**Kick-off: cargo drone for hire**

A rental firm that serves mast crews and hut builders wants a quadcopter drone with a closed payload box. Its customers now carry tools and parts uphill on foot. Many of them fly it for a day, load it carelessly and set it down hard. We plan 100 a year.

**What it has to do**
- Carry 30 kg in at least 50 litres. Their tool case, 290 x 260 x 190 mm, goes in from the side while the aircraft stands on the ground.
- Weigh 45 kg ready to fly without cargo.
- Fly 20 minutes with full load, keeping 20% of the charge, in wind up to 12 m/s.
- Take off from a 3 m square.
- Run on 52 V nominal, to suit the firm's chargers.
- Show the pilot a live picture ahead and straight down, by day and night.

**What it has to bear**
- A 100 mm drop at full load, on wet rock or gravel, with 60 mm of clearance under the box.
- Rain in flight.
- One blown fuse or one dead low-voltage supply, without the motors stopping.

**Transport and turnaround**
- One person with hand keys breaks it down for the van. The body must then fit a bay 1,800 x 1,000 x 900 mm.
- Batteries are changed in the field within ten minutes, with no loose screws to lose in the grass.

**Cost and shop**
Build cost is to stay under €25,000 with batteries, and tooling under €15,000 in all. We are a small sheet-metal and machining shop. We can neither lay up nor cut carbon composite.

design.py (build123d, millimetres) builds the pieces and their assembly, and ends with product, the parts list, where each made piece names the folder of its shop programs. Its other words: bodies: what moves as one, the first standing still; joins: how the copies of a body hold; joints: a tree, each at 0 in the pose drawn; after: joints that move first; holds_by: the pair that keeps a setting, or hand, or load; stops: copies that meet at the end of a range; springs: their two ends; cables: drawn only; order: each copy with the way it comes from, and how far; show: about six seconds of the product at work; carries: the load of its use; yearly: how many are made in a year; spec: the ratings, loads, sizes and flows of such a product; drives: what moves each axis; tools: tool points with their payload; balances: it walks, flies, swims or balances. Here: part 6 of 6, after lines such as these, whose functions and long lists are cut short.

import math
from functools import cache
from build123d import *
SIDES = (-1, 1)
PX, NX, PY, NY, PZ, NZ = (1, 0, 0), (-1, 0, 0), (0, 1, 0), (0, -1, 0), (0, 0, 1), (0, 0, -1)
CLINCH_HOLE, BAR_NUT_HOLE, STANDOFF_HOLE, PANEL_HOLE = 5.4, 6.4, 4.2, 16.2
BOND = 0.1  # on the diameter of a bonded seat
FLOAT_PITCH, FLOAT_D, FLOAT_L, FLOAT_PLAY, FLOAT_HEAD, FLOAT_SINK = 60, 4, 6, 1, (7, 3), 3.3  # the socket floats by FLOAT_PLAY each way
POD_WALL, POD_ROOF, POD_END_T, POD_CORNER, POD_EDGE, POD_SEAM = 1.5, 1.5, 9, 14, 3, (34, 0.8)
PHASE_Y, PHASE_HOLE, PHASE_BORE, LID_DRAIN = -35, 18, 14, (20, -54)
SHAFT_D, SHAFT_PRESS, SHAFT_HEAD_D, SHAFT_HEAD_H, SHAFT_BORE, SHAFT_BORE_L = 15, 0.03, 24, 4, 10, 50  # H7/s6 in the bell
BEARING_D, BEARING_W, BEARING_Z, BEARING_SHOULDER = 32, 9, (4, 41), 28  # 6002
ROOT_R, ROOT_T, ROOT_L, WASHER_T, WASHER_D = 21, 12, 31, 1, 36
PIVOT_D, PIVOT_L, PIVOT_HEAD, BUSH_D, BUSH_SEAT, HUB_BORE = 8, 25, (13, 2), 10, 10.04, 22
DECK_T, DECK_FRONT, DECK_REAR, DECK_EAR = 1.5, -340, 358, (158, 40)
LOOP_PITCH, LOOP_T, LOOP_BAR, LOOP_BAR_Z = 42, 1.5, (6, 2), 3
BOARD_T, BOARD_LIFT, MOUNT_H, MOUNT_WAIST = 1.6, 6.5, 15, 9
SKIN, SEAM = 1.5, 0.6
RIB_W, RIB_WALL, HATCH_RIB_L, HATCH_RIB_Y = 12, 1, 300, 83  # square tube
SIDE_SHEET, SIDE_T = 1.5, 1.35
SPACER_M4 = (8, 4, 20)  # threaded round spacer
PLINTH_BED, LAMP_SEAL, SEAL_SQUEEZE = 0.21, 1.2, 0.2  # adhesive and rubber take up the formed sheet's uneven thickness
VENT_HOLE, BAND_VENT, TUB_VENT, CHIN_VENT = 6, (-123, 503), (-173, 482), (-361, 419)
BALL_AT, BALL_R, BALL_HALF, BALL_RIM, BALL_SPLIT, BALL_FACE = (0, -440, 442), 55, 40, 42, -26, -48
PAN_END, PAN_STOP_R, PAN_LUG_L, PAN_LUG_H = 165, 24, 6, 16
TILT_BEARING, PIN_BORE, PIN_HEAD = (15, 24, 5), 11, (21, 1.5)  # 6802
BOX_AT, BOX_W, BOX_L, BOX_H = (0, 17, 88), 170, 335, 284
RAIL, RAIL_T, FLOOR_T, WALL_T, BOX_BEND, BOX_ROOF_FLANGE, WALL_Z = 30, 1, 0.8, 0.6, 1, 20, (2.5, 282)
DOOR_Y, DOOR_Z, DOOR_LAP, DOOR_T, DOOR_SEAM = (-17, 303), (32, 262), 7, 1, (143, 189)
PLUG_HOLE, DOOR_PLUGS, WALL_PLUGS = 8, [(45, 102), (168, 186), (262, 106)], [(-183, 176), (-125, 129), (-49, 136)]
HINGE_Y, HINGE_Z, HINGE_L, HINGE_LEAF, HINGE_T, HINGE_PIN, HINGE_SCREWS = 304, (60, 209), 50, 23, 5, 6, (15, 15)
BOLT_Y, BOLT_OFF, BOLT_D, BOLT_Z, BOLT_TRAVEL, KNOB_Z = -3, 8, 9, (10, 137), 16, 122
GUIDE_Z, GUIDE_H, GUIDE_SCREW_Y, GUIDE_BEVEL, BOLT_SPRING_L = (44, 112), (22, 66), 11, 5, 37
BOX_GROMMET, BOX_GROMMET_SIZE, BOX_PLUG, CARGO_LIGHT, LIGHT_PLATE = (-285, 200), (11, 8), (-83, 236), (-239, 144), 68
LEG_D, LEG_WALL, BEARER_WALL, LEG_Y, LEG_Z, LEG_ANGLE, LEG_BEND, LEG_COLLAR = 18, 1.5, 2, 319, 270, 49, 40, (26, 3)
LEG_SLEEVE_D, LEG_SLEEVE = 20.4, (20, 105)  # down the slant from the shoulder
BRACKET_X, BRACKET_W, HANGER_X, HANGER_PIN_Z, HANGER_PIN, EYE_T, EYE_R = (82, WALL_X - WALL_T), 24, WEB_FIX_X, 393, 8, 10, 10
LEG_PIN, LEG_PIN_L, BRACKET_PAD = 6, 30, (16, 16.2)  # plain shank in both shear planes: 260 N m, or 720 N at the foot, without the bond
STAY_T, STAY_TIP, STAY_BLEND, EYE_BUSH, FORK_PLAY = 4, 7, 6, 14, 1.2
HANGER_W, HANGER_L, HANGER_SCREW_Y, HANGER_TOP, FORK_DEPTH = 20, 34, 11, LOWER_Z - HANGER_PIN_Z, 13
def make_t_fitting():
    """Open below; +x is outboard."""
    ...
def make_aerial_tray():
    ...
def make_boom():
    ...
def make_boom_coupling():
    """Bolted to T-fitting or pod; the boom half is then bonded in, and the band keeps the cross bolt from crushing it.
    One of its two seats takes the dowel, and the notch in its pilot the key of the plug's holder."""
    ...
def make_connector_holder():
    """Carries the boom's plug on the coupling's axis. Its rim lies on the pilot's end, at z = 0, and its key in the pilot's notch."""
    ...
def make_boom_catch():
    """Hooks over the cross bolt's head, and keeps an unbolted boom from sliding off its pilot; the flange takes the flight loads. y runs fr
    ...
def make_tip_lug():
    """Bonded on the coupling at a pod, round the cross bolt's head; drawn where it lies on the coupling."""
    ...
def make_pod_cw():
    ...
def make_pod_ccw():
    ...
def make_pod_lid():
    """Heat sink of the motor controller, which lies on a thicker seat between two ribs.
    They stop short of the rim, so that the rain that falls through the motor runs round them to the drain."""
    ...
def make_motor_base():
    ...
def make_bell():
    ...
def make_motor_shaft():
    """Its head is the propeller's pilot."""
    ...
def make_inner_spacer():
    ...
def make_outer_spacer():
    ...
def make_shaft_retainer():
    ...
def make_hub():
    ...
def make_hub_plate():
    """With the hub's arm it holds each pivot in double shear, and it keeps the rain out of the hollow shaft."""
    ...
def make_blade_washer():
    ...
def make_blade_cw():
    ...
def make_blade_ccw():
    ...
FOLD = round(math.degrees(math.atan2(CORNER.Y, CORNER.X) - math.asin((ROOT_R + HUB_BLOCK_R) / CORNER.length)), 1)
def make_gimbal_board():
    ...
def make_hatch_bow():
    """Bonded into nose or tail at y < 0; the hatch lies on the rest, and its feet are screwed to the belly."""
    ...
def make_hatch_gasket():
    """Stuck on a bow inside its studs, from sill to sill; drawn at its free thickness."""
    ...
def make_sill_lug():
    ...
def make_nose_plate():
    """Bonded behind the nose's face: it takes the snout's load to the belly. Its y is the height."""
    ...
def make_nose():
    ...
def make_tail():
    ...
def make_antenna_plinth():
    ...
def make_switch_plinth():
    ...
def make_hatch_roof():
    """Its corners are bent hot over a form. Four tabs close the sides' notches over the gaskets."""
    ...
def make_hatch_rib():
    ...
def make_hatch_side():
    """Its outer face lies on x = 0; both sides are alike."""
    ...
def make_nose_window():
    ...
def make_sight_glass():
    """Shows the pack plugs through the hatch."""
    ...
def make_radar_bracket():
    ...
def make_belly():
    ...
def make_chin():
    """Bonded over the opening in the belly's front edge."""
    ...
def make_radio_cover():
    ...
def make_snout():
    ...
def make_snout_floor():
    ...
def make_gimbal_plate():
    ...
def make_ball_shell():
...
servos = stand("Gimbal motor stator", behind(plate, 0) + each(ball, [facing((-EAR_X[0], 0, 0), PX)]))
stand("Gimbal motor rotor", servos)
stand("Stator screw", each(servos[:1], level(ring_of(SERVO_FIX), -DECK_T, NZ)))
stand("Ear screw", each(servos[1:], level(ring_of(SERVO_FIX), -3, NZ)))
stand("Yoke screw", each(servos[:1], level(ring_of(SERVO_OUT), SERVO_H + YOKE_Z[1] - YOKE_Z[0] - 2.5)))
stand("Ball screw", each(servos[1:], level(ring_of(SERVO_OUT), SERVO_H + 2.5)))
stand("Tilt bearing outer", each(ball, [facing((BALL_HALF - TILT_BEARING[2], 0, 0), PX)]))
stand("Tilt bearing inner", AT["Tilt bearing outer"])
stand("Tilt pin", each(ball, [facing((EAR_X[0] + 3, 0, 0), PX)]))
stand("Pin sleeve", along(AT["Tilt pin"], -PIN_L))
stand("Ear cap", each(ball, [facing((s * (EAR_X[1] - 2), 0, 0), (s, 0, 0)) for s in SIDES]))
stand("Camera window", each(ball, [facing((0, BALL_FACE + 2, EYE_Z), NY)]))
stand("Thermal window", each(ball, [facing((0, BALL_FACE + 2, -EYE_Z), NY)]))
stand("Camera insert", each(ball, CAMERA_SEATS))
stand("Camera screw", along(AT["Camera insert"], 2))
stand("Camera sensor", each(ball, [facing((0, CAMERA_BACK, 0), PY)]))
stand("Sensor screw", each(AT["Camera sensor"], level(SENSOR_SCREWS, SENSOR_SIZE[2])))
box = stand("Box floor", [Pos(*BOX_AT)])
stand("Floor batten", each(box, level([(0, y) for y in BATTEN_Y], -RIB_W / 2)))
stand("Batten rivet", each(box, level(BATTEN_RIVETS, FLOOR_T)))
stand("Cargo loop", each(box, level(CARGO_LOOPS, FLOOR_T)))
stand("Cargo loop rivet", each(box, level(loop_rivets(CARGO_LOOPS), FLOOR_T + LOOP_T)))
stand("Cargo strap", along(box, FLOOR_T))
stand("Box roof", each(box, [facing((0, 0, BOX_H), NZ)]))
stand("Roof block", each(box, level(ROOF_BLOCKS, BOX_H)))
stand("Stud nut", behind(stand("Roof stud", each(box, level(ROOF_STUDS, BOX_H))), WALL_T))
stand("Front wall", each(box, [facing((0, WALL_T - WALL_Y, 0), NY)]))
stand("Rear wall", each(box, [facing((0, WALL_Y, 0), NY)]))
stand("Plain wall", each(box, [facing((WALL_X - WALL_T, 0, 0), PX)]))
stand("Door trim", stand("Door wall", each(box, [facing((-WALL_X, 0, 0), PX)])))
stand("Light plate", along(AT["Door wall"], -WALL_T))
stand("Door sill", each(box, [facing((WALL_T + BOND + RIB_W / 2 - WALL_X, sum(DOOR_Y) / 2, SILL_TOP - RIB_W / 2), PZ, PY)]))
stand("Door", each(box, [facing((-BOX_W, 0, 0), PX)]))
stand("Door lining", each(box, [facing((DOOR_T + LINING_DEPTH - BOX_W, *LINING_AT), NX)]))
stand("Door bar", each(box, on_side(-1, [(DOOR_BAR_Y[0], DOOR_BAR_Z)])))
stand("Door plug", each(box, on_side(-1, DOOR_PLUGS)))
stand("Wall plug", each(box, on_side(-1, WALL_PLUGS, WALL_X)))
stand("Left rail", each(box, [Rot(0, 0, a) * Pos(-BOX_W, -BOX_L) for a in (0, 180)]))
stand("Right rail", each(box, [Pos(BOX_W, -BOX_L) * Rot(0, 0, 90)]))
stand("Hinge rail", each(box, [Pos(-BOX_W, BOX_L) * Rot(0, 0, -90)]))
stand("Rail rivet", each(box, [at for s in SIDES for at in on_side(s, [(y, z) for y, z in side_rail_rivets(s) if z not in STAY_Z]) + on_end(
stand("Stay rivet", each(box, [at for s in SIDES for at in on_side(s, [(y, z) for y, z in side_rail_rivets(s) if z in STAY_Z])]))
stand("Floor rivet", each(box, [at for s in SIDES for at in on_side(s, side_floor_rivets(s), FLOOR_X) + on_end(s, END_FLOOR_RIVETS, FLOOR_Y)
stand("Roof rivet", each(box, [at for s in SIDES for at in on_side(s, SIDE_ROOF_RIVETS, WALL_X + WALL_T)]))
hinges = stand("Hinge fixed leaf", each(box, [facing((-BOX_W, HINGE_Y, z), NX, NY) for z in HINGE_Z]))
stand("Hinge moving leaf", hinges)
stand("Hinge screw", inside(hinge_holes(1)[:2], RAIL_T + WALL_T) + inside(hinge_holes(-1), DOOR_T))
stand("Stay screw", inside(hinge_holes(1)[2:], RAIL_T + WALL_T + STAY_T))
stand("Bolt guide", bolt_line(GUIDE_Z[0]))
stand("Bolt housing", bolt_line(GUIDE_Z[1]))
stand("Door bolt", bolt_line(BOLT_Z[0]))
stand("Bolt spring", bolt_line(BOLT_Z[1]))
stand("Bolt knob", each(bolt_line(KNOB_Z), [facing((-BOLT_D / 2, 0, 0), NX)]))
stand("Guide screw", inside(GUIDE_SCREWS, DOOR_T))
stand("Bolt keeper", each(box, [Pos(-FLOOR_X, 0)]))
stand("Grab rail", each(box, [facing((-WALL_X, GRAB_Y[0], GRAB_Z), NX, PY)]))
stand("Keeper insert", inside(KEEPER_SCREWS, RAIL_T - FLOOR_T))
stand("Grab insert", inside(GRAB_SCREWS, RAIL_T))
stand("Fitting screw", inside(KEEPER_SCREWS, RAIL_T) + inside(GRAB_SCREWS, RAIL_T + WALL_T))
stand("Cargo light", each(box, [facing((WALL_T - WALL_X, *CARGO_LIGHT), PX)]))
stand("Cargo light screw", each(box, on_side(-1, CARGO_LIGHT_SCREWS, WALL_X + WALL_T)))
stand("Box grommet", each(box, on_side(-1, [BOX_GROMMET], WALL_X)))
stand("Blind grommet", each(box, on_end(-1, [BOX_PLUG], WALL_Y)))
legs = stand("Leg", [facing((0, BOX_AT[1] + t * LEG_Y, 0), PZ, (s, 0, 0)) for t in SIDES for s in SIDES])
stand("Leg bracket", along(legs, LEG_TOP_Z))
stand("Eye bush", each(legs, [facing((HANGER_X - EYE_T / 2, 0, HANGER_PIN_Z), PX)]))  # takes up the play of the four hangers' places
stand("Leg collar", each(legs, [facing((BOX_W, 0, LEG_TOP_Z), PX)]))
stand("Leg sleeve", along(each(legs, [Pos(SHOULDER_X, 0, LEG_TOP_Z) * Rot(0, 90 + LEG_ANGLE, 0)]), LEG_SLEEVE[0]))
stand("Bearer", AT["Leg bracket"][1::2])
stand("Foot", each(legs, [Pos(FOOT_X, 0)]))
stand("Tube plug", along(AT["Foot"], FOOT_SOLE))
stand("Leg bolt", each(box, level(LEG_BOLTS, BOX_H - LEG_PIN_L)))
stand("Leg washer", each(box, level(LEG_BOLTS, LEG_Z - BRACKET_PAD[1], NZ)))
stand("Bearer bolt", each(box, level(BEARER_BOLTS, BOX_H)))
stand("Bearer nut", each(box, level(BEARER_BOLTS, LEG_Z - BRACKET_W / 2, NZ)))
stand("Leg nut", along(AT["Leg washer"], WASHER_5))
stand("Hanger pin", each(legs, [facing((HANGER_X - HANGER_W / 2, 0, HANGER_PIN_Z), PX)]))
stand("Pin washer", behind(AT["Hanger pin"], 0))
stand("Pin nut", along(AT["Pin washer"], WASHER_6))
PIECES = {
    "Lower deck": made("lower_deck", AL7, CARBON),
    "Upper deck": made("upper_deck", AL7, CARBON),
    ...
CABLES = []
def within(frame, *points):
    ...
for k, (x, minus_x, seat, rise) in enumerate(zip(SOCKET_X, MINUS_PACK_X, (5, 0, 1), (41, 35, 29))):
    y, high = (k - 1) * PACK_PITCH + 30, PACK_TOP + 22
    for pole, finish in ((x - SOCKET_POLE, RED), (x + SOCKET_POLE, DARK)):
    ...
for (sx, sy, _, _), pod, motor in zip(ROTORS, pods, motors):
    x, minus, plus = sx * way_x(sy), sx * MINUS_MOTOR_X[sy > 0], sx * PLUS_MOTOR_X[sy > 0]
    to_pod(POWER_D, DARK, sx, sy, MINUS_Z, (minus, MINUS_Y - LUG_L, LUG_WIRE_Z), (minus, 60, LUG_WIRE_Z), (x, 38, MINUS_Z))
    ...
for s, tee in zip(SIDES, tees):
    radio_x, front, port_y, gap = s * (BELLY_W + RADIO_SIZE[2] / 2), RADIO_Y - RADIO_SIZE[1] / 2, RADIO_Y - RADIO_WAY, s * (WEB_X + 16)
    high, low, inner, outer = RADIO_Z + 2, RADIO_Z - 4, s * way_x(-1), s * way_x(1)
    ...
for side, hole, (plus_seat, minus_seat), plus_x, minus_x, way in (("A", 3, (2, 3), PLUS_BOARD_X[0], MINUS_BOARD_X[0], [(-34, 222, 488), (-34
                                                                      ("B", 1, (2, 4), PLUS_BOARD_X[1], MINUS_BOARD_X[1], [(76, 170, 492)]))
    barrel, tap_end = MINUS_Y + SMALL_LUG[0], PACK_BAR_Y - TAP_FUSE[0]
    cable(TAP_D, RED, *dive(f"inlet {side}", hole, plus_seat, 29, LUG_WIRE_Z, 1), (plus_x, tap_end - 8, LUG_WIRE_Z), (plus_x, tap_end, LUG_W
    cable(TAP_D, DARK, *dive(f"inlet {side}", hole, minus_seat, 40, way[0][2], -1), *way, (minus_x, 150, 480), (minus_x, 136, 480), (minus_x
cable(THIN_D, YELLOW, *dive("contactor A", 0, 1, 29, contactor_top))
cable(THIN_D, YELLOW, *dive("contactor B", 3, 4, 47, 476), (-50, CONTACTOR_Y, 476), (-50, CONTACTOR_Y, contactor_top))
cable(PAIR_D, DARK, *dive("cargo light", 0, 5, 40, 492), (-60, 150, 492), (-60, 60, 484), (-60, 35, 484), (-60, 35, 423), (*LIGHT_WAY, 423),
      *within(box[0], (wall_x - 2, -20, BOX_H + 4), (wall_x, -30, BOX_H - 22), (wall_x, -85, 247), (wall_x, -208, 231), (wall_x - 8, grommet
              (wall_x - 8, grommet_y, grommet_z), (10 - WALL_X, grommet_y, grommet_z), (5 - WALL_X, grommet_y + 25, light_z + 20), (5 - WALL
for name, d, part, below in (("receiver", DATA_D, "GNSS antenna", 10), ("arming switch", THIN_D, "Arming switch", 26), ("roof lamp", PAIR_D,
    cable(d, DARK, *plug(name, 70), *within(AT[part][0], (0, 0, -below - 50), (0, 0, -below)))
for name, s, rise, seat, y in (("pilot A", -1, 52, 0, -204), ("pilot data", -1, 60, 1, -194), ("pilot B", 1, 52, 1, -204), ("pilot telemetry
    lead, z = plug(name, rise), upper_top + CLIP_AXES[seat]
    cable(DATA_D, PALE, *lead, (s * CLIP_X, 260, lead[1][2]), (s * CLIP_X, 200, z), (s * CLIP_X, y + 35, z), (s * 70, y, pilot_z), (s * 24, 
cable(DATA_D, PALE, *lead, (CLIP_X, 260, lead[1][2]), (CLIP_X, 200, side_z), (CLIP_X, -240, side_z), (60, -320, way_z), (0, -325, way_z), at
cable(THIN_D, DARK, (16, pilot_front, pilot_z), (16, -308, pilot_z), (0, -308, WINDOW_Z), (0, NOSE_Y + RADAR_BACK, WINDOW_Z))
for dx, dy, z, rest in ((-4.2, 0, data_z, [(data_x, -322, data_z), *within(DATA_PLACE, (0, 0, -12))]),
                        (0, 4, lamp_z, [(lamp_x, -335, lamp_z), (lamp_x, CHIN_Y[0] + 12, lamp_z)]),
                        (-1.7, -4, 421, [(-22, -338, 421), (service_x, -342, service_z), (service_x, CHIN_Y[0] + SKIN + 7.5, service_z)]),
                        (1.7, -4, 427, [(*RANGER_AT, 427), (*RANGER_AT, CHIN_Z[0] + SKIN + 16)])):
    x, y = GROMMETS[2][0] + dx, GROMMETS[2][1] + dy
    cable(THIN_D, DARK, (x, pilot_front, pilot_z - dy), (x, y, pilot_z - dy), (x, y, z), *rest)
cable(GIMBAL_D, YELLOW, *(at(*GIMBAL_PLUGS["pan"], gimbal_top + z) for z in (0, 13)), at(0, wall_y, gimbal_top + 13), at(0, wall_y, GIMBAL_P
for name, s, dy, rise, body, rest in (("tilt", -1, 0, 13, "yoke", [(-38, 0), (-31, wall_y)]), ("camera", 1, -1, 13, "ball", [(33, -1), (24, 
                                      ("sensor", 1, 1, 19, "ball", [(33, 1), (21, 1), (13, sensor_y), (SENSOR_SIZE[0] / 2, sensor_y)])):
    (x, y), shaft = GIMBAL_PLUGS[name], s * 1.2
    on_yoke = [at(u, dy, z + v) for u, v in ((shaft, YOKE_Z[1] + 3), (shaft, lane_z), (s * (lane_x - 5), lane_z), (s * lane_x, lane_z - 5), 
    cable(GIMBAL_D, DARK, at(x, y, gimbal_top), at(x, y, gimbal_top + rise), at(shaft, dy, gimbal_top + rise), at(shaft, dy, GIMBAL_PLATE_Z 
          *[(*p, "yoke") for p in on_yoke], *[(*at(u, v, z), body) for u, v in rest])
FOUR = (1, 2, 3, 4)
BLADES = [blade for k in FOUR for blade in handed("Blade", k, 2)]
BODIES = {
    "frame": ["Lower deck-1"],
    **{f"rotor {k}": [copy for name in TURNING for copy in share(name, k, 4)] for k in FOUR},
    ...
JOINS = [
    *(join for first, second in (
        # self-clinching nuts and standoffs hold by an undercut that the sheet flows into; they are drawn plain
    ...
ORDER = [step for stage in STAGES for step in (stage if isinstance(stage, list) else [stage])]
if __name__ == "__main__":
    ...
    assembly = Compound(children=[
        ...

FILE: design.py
        *[at * make_pack() for at in AT["Pack"]],  # Pack
        *[at * make_fuse_cover() for at in AT["Fuse cover"]],  # Fuse cover
        *[at * make_pack_strap() for at in AT["Pack strap"]],  # Pack strap
        *[at * make_lashing_loop() for at in AT["Deck loop"]],  # Deck loop
        *[at * blind_rivet(LOOP_T + DECK_T) for at in AT["Deck loop rivet"]],  # Deck loop rivet
        *[at * make_t_fitting() for at in AT["T fitting"]],  # T fitting
        *[at * sunk_screw(75) for at in AT["Tee pin"]],  # Tee pin
        *[at * make_position_light() for at in AT["Position light"]],  # Position light
        *[at * button_screw(3, 8) for at in AT["Light screw"]],  # Light screw
        *[at * make_aerial_tray() for at in AT["Aerial tray"]],  # Aerial tray
        *[at * cap_screw(3, 12) for at in AT["Tray screw"]],  # Tray screw
        *[at * make_aerial() for at in AT["Aerial"]],  # Aerial
        *[at * thin_nut(8, 13, 4) for at in AT["Aerial nut"]],  # Aerial nut
        *[at * make_boom() for at in AT["Boom"]],  # Boom
        *[at * make_boom_coupling() for at in AT["Boom coupling"]],  # Boom coupling
        *[at * make_tip_lug() for at in AT["Tip lug"]],  # Tip lug
        *[at * cap_screw(6, 14) for at in AT["Flange screw"]],  # Flange screw
        *[at * make_dowel() for at in AT["Boom dowel"]],  # Boom dowel
        *[at * make_connector_holder() for at in AT["Connector holder"]],  # Connector holder
        *[at * make_boom_socket() for at in AT["Boom socket"]],  # Boom socket
        *[at * shoulder_screw(FLOAT_D, FLOAT_L, 3, 7, *FLOAT_HEAD) for at in AT["Float screw"]],  # Float screw
        *[at * make_boom_plug() for at in AT["Boom plug"]],  # Boom plug
        *[at * make_boom_catch() for at in AT["Boom catch"]],  # Boom catch
        *[at * button_screw(4, 12) for at in AT["Catch screw"]],  # Catch screw
        *[at * cap_screw(5, 65) for at in AT["Boom bolt"]],  # Boom bolt
        *[at * lock_nut(5) for at in AT["Boom nut"]],  # Boom nut
        *[at * make_pod_cw() for at in AT["Pod CW"]],  # Pod CW
        *[at * make_pod_ccw() for at in AT["Pod CCW"]],  # Pod CCW
        *[at * make_pod_lamp() for at in AT["Pod lamp"]],  # Pod lamp
        *[at * grommet(VENT_HOLE, 0, POD_WALL, 0.8) for at in AT["Pod vent"]],  # Pod vent
        *[at * button_screw(3, 6) for at in AT["Earth screw"]],  # Earth screw
        *[at * make_pod_lid() for at in AT["Pod lid"]],  # Pod lid
        *[at * button_screw(3, 14) for at in AT["Lid screw"]],  # Lid screw
        *[at * make_thermal_pad() for at in AT["Thermal pad"]],  # Thermal pad
        *[at * make_motor_controller() for at in AT["Motor controller"]],  # Motor controller
        *[at * button_screw(3, 8) for at in AT["Controller screw"]],  # Controller screw
        *[at * make_motor_base() for at in AT["Motor base"]],  # Motor base
        *[at * cap_screw(6, 35) for at in AT["Motor screw"]],  # Motor screw
        *[at * grommet(PHASE_HOLE, PHASE_BORE, POD_ROOF, 0.8) for at in AT["Phase grommet"]],  # Phase grommet
        *[at * make_stator_stack() for at in AT["Stator stack"]],  # Stator stack
        *[at * make_stator_winding() for at in AT["Stator winding"]],  # Stator winding
        *[at * make_magnet_ring() for at in AT["Magnet ring"]],  # Magnet ring
        *[at * plain_ring(BEARING_D, 20.5, BEARING_W) for at in AT["Motor bearing outer"]],  # Motor bearing outer
        *[at * plain_ring(20.4, SHAFT_D, BEARING_W) for at in AT["Motor bearing inner"]],  # Motor bearing inner
        *[at * make_outer_spacer() for at in AT["Outer spacer"]],  # Outer spacer
        *[at * make_inner_spacer() for at in AT["Inner spacer"]],  # Inner spacer
        *[at * make_circlip() for at in AT["Circlip"]],  # Circlip
        *[at * make_bell() for at in AT["Bell"]],  # Bell
        *[at * make_motor_shaft() for at in AT["Motor shaft"]],  # Motor shaft
        *[at * make_shaft_retainer() for at in AT["Shaft retainer"]],  # Shaft retainer
        *[at * cap_screw(6, 16) for at in AT["Shaft screw"]],  # Shaft screw
        *[at * make_hub() for at in AT["Hub"]],  # Hub
        *[at * make_hub_plate() for at in AT["Hub plate"]],  # Hub plate
        *[at * cap_screw(8, 35) for at in AT["Hub screw"]],  # Hub screw
        *[at * shoulder_screw(PIVOT_D - 0.04, PIVOT_L, 6, 9.5, *PIVOT_HEAD) for at in AT["Pivot screw"]],  # Pivot screw
        *[at * plain_ring(16, 8.4, WASHER_6) for at in AT["Pivot washer"]],  # Pivot washer
        *[at * lock_nut(6) for at in AT["Pivot nut"]],  # Pivot nut
        *[at * make_blade_cw() for at in AT["Blade CW"]],  # Blade CW

        *[at * make_blade_ccw() for at in AT["Blade CCW"]],  # Blade CCW
        *[at * plain_ring(BUSH_D, PIVOT_D, ROOT_T) for at in AT["Blade bush"]],  # Blade bush
        *[at * make_blade_washer() for at in AT["Blade washer"]],  # Blade washer
        *[at * make_belly() for at in AT["Belly"]],  # Belly
        *[at * make_chin() for at in AT["Chin"]],  # Chin
        *[at * grommet(VENT_HOLE, 0, SKIN, 0.8) for at in AT["Vent plug"]],  # Vent plug
        *[at * button_screw(4, 8) for at in AT["Belly screw"]],  # Belly screw
        *[at * make_service_socket() for at in AT["Service socket"]],  # Service socket
        *[at * thin_nut(16, 18, 2) for at in AT["Socket nut"]],  # Socket nut
        *[at * make_data_socket() for at in AT["Data socket"]],  # Data socket
        *[at * thin_nut(12, 17, 3) for at in AT["Data socket nut"]],  # Data socket nut
        *[at * make_rangefinder() for at in AT["Rangefinder"]],  # Rangefinder
        *[at * button_screw(3, 6) for at in AT["Chin screw"]],  # Chin screw
        *[at * make_signal_lamp() for at in AT["Signal lamp"]],  # Signal lamp
        *[at * plain_ring(11, 8.2, LAMP_SEAL) for at in AT["Lamp seal"]],  # Lamp seal
        *[at * make_signal_lamp() for at in AT["Roof lamp"]],  # Roof lamp
        *[at * thin_nut(8, 13, 4) for at in AT["Lamp nut"]],  # Lamp nut
        *[at * make_radio() for at in AT["Radio"]],  # Radio
        *[at * make_radio_cover() for at in AT["Radio cover"]],  # Radio cover
        *[at * button_screw(3, 8) for at in AT["Radio screw"]],  # Radio screw
        *[at * button_screw(3, 12) for at in AT["Radio cover screw"]],  # Radio cover screw
        *[at * make_nose() for at in AT["Nose"]],  # Nose
        *[at * make_tail() for at in AT["Tail"]],  # Tail
        *[at * make_antenna_plinth() for at in AT["Antenna plinth"]],  # Antenna plinth
        *[at * make_switch_plinth() for at in AT["Switch plinth"]],  # Switch plinth
        *[at * make_hatch_bow() for at in AT["Hatch bow"]],  # Hatch bow
        *[at * make_hatch_gasket() for at in AT["Hatch gasket"]],  # Hatch gasket
        *[at * make_nose_plate() for at in AT["Nose plate"]],  # Nose plate
        *[at * make_hatch_rib() for at in AT["Hatch rib"]],  # Hatch rib
        *[at * make_sill_lug() for at in AT["Sill lug"]],  # Sill lug
        *[at * make_hatch_roof() for at in AT["Hatch roof"]],  # Hatch roof
        *[at * make_hatch_side() for at in AT["Hatch side"]],  # Hatch side
        *[at * button_screw(4, 6) for at in AT["Sill screw"]],  # Sill screw
        *[at * clinch_nut(4, CLINCH_HOLE, 7.9) for at in AT["Bow clinch nut"]],  # Bow clinch nut
        *[at * clinch_nut(4, CLINCH_HOLE, 7.9) for at in AT["Lug clinch nut"]],  # Lug clinch nut
        *[at * make_hatch_stud() for at in AT["Hatch screw"]],  # Hatch screw
        *[at * make_hatch_receptacle() for at in AT["Hatch receptacle"]],  # Hatch receptacle
        *[at * blind_rivet(SKIN + SIDE_T) for at in AT["Hatch rivet"]],  # Hatch rivet
        *[at * make_sight_glass() for at in AT["Sight glass"]],  # Sight glass
        *[at * make_nose_window() for at in AT["Nose window"]],  # Nose window
        *[at * make_radar_bracket() for at in AT["Radar bracket"]],  # Radar bracket
        *[at * make_radar() for at in AT["Radar"]],  # Radar
        *[at * button_screw(3, 8) for at in AT["Radar screw"]],  # Radar screw
        *[at * plain_ring(*SPACER_M4) for at in AT["Radar spacer"]],  # Radar spacer
        *[at * button_screw(4, 8) for at in AT["Bracket screw"]],  # Bracket screw
        *[at * button_screw(4, 8) for at in AT["Face screw"]],  # Face screw
        *[at * make_gnss_antenna() for at in AT["GNSS antenna"]],  # GNSS antenna
        *[at * thin_nut(12, 17, 3) for at in AT["Antenna nut"]],  # Antenna nut
        *[at * make_arming_switch() for at in AT["Arming switch"]],  # Arming switch
        *[at * thin_nut(16, 18, 2) for at in AT["Switch nut"]],  # Switch nut
        *[at * make_snout() for at in AT["Snout"]],  # Snout
        *[at * make_snout_floor() for at in AT["Snout floor"]],  # Snout floor
        *[at * heat_insert(4) for at in AT["Snout insert"]],  # Snout insert
        *[at * button_screw(4, 8) for at in AT["Snout screw"]],  # Snout screw
        *[at * rubber_mount() for at in AT["Gimbal mount"]],  # Gimbal mount
        *[at * heat_insert(3) for at in AT["Floor insert"]],  # Floor insert
        *[at * button_screw(3, 8) for at in AT["Snout floor screw"]],  # Snout floor screw
        *[at * make_gimbal_plate() for at in AT["Gimbal plate"]],  # Gimbal plate
        *[at * plain_ring(STANDOFF_HOLE, 3, DECK_T + BOARD_LIFT) for at in AT["Pan stop"]],  # Pan stop
        *[at * make_gimbal_board() for at in AT["Gimbal board"]],  # Gimbal board
        *[at * make_yoke() for at in AT["Yoke"]],  # Yoke
        *[at * make_ball_shell() for at in AT["Ball shell"]],  # Ball shell
        *[at * make_ball_face() for at in AT["Ball face"]],  # Ball face
        *[at * make_camera() for at in AT["Camera"]],  # Camera
        *[at * make_camera_sensor() for at in AT["Camera sensor"]],  # Camera sensor
        *[at * button_screw(2.5, 6) for at in AT["Sensor screw"]],  # Sensor screw
        *[at * make_servo_stator() for at in AT["Gimbal motor stator"]],  # Gimbal motor stator
        *[at * make_servo_rotor() for at in AT["Gimbal motor rotor"]],  # Gimbal motor rotor
        *[at * cap_screw(2.5, 5) for at in AT["Stator screw"]],  # Stator screw
        *[at * button_screw(2.5, 6) for at in AT["Ear screw"]],  # Ear screw
        *[at * cap_screw(2.5, 10) for at in AT["Yoke screw"]],  # Yoke screw
        *[at * button_screw(2.5, 6) for at in AT["Ball screw"]],  # Ball screw
        *[at * plain_ring(TILT_BEARING[1], 18, TILT_BEARING[2]) for at in AT["Tilt bearing outer"]],  # Tilt bearing outer
        *[at * plain_ring(17.9, TILT_BEARING[0], TILT_BEARING[2]) for at in AT["Tilt bearing inner"]],  # Tilt bearing inner
        *[at * make_tilt_pin() for at in AT["Tilt pin"]],  # Tilt pin
        *[at * plain_ring(PIN_BORE - BOND, 9, PIN_L + PIN_HEAD[1]) for at in AT["Pin sleeve"]],  # Pin sleeve
        *[at * make_ear_cap() for at in AT["Ear cap"]],  # Ear cap
        *[at * make_camera_window() for at in AT["Camera window"]],  # Camera window
        *[at * make_camera_window() for at in AT["Thermal window"]],  # Thermal window
        *[at * heat_insert(3) for at in AT["Camera insert"]],  # Camera insert
        *[at * button_screw(3, 6) for at in AT["Camera screw"]],  # Camera screw
        *[at * make_box_floor() for at in AT["Box floor"]],  # Box floor
        *[at * make_floor_batten() for at in AT["Floor batten"]],  # Floor batten
        *[at * blind_rivet(FLOOR_T + RIB_WALL) for at in AT["Batten rivet"]],  # Batten rivet
        *[at * make_lashing_loop() for at in AT["Cargo loop"]],  # Cargo loop
        *[at * blind_rivet(LOOP_T + FLOOR_T + RIB_WALL) for at in AT["Cargo loop rivet"]],  # Cargo loop rivet
        *[at * make_cargo_strap() for at in AT["Cargo strap"]],  # Cargo strap
        *[at * make_box_roof() for at in AT["Box roof"]],  # Box roof
        *[at * make_roof_block() for at in AT["Roof block"]],  # Roof block
        *[at * make_roof_stud() for at in AT["Roof stud"]],  # Roof stud
        *[at * lock_nut(4) for at in AT["Stud nut"]],  # Stud nut
        *[at * make_front_wall() for at in AT["Front wall"]],  # Front wall
        *[at * make_rear_wall() for at in AT["Rear wall"]],  # Rear wall
        *[at * make_plain_wall() for at in AT["Plain wall"]],  # Plain wall
        *[at * make_door_wall() for at in AT["Door wall"]],  # Door wall
        *[at * make_door_sill() for at in AT["Door sill"]],  # Door sill
        *[at * make_door_trim() for at in AT["Door trim"]],  # Door trim
        *[at * make_light_plate() for at in AT["Light plate"]],  # Light plate
        *[at * make_door() for at in AT["Door"]],  # Door
        *[at * make_door_lining() for at in AT["Door lining"]],  # Door lining
        *[at * make_door_bar() for at in AT["Door bar"]],  # Door bar
        *[at * grommet(PLUG_HOLE, 0, DOOR_T, 1) for at in AT["Door plug"]],  # Door plug
        *[at * grommet(PLUG_HOLE, 0, WALL_T, 1) for at in AT["Wall plug"]],  # Wall plug
        *[at * make_left_rail() for at in AT["Left rail"]],  # Left rail
        *[at * make_right_rail() for at in AT["Right rail"]],  # Right rail
        *[at * make_hinge_rail() for at in AT["Hinge rail"]],  # Hinge rail
        *[at * blind_rivet(RAIL_T + WALL_T) for at in AT["Rail rivet"]],  # Rail rivet
        *[at * blind_rivet(RAIL_T + WALL_T + STAY_T) for at in AT["Stay rivet"]],  # Stay rivet
        *[at * blind_rivet(FLOOR_T + WALL_T) for at in AT["Floor rivet"]],  # Floor rivet
        *[at * blind_rivet(2 * WALL_T) for at in AT["Roof rivet"]],  # Roof rivet
        *[at * make_fixed_leaf() for at in AT["Hinge fixed leaf"]],  # Hinge fixed leaf
        *[at * make_moving_leaf() for at in AT["Hinge moving leaf"]],  # Hinge moving leaf
        *[at * button_screw(4, 6) for at in AT["Hinge screw"]],  # Hinge screw
        *[at * button_screw(4, 10) for at in AT["Stay screw"]],  # Stay screw
        *[at * make_bolt_guide() for at in AT["Bolt guide"]],  # Bolt guide
        *[at * make_bolt_housing() for at in AT["Bolt housing"]],  # Bolt housing
        *[at * make_door_bolt() for at in AT["Door bolt"]],  # Door bolt
        *[at * make_bolt_spring() for at in AT["Bolt spring"]],  # Bolt spring
        *[at * shoulder_screw(4, 6, 3, 7, 7, 3) for at in AT["Bolt knob"]],  # Bolt knob
        *[at * button_screw(3, 6) for at in AT["Guide screw"]],  # Guide screw
        *[at * make_bolt_keeper() for at in AT["Bolt keeper"]],  # Bolt keeper
        *[at * make_grab_rail() for at in AT["Grab rail"]],  # Grab rail
        *[at * heat_insert(4) for at in AT["Keeper insert"]],  # Keeper insert
        *[at * heat_insert(4) for at in AT["Grab insert"]],  # Grab insert
        *[at * button_screw(4, 8) for at in AT["Fitting screw"]],  # Fitting screw
        *[at * make_cargo_light() for at in AT["Cargo light"]],  # Cargo light
        *[at * button_screw(3, 6) for at in AT["Cargo light screw"]],  # Cargo light screw
        *[at * grommet(*BOX_GROMMET_SIZE, WALL_T) for at in AT["Box grommet"]],  # Box grommet
        *[at * grommet(16, 0, WALL_T) for at in AT["Blind grommet"]],  # Blind grommet
        *[at * make_leg() for at in AT["Leg"]],  # Leg
        *[at * make_leg_bracket() for at in AT["Leg bracket"]],  # Leg bracket
        *[at * plain_ring(EYE_BUSH, HANGER_PIN, EYE_T) for at in AT["Eye bush"]],  # Eye bush
        *[at * make_leg_collar() for at in AT["Leg collar"]],  # Leg collar
        *[at * plain_ring(LEG_SLEEVE_D, LEG_D + BOND, LEG_SLEEVE[1] - LEG_SLEEVE[0]) for at in AT["Leg sleeve"]],  # Leg sleeve
        *[at * make_bearer() for at in AT["Bearer"]],  # Bearer
        *[at * make_foot() for at in AT["Foot"]],  # Foot
        *[at * make_tube_plug() for at in AT["Tube plug"]],  # Tube plug
        *[at * shoulder_screw(LEG_PIN - 0.02, LEG_PIN_L, 5, 9.5, 10, 4.5) for at in AT["Leg bolt"]],  # Leg bolt
        *[at * plain_ring(10, 5.3, WASHER_5) for at in AT["Leg washer"]],  # Leg washer
        *[at * cap_screw(5, 35) for at in AT["Bearer bolt"]],  # Bearer bolt
        *[at * lock_nut(5) for at in AT["Bearer nut"]],  # Bearer nut
        *[at * lock_nut(5) for at in AT["Leg nut"]],  # Leg nut
        *[at * shoulder_screw(HANGER_PIN, HANGER_W, 6, 11, 13, 5.5) for at in AT["Hanger pin"]],  # Hanger pin
        *[at * plain_ring(12, 6.4, WASHER_6) for at in AT["Pin washer"]],  # Pin washer
        *[at * lock_nut(6) for at in AT["Pin nut"]],  # Pin nut
    ])

DOOR_SWING = 92.2
HINGE_AT = within(box[0], (-BOX_W - HINGE_PIN, HINGE_Y, HINGE_Z[0]))[0]
BOLT_FOOT, BOLT_HEAD, SPRING_TOP = within(box[0], *[(-BOX_W - BOLT_OFF, BOLT_Y, z) for z in (*BOLT_Z, BOLT_Z[1] + BOLT_SPRING_L)])
# With 30 kg aboard a rotor hovers with 200 N at 2,390 rpm and 9.6 N m, 75% of its rating. At 51.8 V, with the sag of packs and leads, it reaches 368 N with 17.7 N m:
# thrust is 1.83 times the weight, and still 1.67 times at 49 V, when it lands.
ROTOR_RPM = 3240


def spin(turns):
    return {f"rotor {k}": 360 * turns for k in FOUR}


product = {
    "name": "Heavy-lift H-frame cargo quadcopter",
    "yearly": 100,
    "pieces": PIECES,
    "bodies": BODIES,
    "joins": JOINS,

    "joints": [
        *({"name": f"rotor {k}", "type": "hinge", "on": "frame", "moves": f"rotor {k}", "at": tuple(at.position), "axis": (0, 0, -hand)} for k, at, hand in zip(FOUR, rotors, HANDS)),
        *({"name": f"blade {k}", "type": "hinge", "on": f"rotor {(k + 1) // 2}", "moves": f"blade {k}", "at": tuple(at.position), "axis": PZ, "range": [-FOLD, FOLD],
           "holds_by": [f"Blade washer-{2 * k}", BLADES[k - 1]]} for k, at in enumerate(blades, 1)),
        {"name": "pan", "type": "hinge", "on": "frame", "moves": "yoke", "at": BALL_AT, "axis": PZ, "range": [-PAN_END, PAN_END]},
        {"name": "tilt", "type": "hinge", "on": "yoke", "moves": "ball", "at": BALL_AT, "axis": NX, "range": [-90, 30]},
        {"name": "door", "type": "hinge", "on": "frame", "moves": "door", "at": HINGE_AT, "axis": NZ, "range": [0, DOOR_SWING], "after": {"bolt": BOLT_TRAVEL}},
        {"name": "bolt", "type": "slide", "on": "door", "moves": "bolt", "at": BOLT_FOOT, "axis": PZ, "range": [0, BOLT_TRAVEL]}],
    "stops": [
        *({"joint": f"blade {k}", "at": s * FOLD, "between": [blade, f"Hub-{(k + 1) // 2}"]} for k, blade in enumerate(BLADES, 1) for s in SIDES),
        *({"joint": "pan", "at": s * PAN_END, "between": ["Yoke-1", "Pan stop-1"]} for s in SIDES),
        {"joint": "door", "at": 0, "between": ["Door-1", "Door wall-1"]}, {"joint": "door", "at": DOOR_SWING, "between": ["Door-1", "Leg-3"]},
        *({"joint": "bolt", "at": end, "between": ["Bolt knob-1", "Bolt housing-1"]} for end in (0, BOLT_TRAVEL))],
    "springs": [{"copy": "Bolt spring-1", "from": ["bolt", BOLT_HEAD], "to": ["door", SPRING_TOP]}],
    "drives": [
        *({"joint": f"rotor {k}", "by": [f"Stator stack-{k}", f"Magnet ring-{k}"], "rated": 12.7, "peak": 17.9, "speed": 6 * ROTOR_RPM} for k in FOUR),
        *({"joint": joint, "by": [f"Gimbal motor stator-{k}", f"Gimbal motor rotor-{k}"], "rated": 0.1, "peak": 0.16, "speed": 90} for k, joint in enumerate(("pan", "tilt"), 1))],
    "tools": [{"on": "Box floor-1", "at": (BOX_AT[0], BOX_AT[1], BOX_AT[2] + FLOOR_T), "payload_kg": 30}],
    "balances": True,  # it flies
    "carries": [{"on": ["Box floor-1"], "newtons": 300}],
    # Supply rails
    #   52 V (58.8 V full), 215 A at hover and 590 A for seconds: three packs, each by the 150 A fuse on its top and a touch-safe connector pair to the pack bar; contactor; motor bar and minus bar.
    #     Each motor: its 150 A controller in the pod, fed through the boom's connector by a red and a black 10 mm2 lead; three 6 mm2 phase leads; sensorless, no brake.
    #     Each controller has a throttle and a telemetry wire of its own to the flight controller, in its grey lead. Each pod lamp: its controller's lamp output.
    #     The flight controller reads the packs' voltage, each pack's thermistor (yellow leads) and the contactor's current output.
    #   52 V A, 0.5 A, and 52 V B, 1.2 A: each from a 3 A fuse on the pack bar and a lug on the minus bar, by 0.33 mm2 leads to a plug of its own. Either alone keeps the aircraft flying.
    #     Every plug of the power board latches, is sealed and is keyed to its own socket; on the board each branch below has a fuse of its own.
    #   52 V, 20 mA, from A and from B: one pole each of the arming switch, then one each of the contactor's two enables; the roof lamp hangs on A. Opened on the ground, the switch cuts all four motors.
    #     While the flight controller signals that it is airborne, a latch holds enable A on; it can't switch a dead enable on.
    #   5 V A and 5 V B, 2 A each, from a converter each: the flight controller's two plugs, which run down opposite sides; each carries all four throttles.
    #     From the flight controller: radar, rangefinder, chin lamp, service socket and data socket. The satellite receiver hangs on B by a fuse, and on a two-node CAN line of its own.
    #   12 V, 0.8 A, from a third converter on A, by a fuse and a diode: the left radio alone, which carries the commands. Each radio has a coaxial lead to its aerial.
    #   12 V, 3.8 A, from a fourth converter on B, each by a fuse of its own: gimbal board, right radio, two position lights, cargo light and, by a diode too, the left radio.
    #     Gimbal board, on a second two-node CAN line: a three-phase driver and an encoder input each for pan and tilt motor; fused 12 V for the camera, on the board's only 7-pin plug;
    #     3.3 V and I2C for the inertial sensor on the camera, on whose gyros both motors' loops are closed.
    #     The camera's Ethernet runs through gimbal board and power board to the right radio, which sends the video.
    "cables": CABLES,
    "order": ORDER,
    "show": [
        {"move": {"bolt": BOLT_TRAVEL}, "seconds": 0.3}, {"move": {"door": 80}, "seconds": 0.7}, {"move": {"door": 0}, "seconds": 0.7}, {"move": {"bolt": 0}, "seconds": 0.3},
        {"move": {**spin(1), "pan": -60, "tilt": -30}, "seconds": 1, "steady": True}, {"move": {**spin(4), "pan": 100, "tilt": -80}, "seconds": 2, "steady": True},
        {"move": {**spin(6), "pan": 0, "tilt": 0}, "seconds": 1.3, "steady": True}],
    "spec": {"grams": 45000, "volts": 52},
}
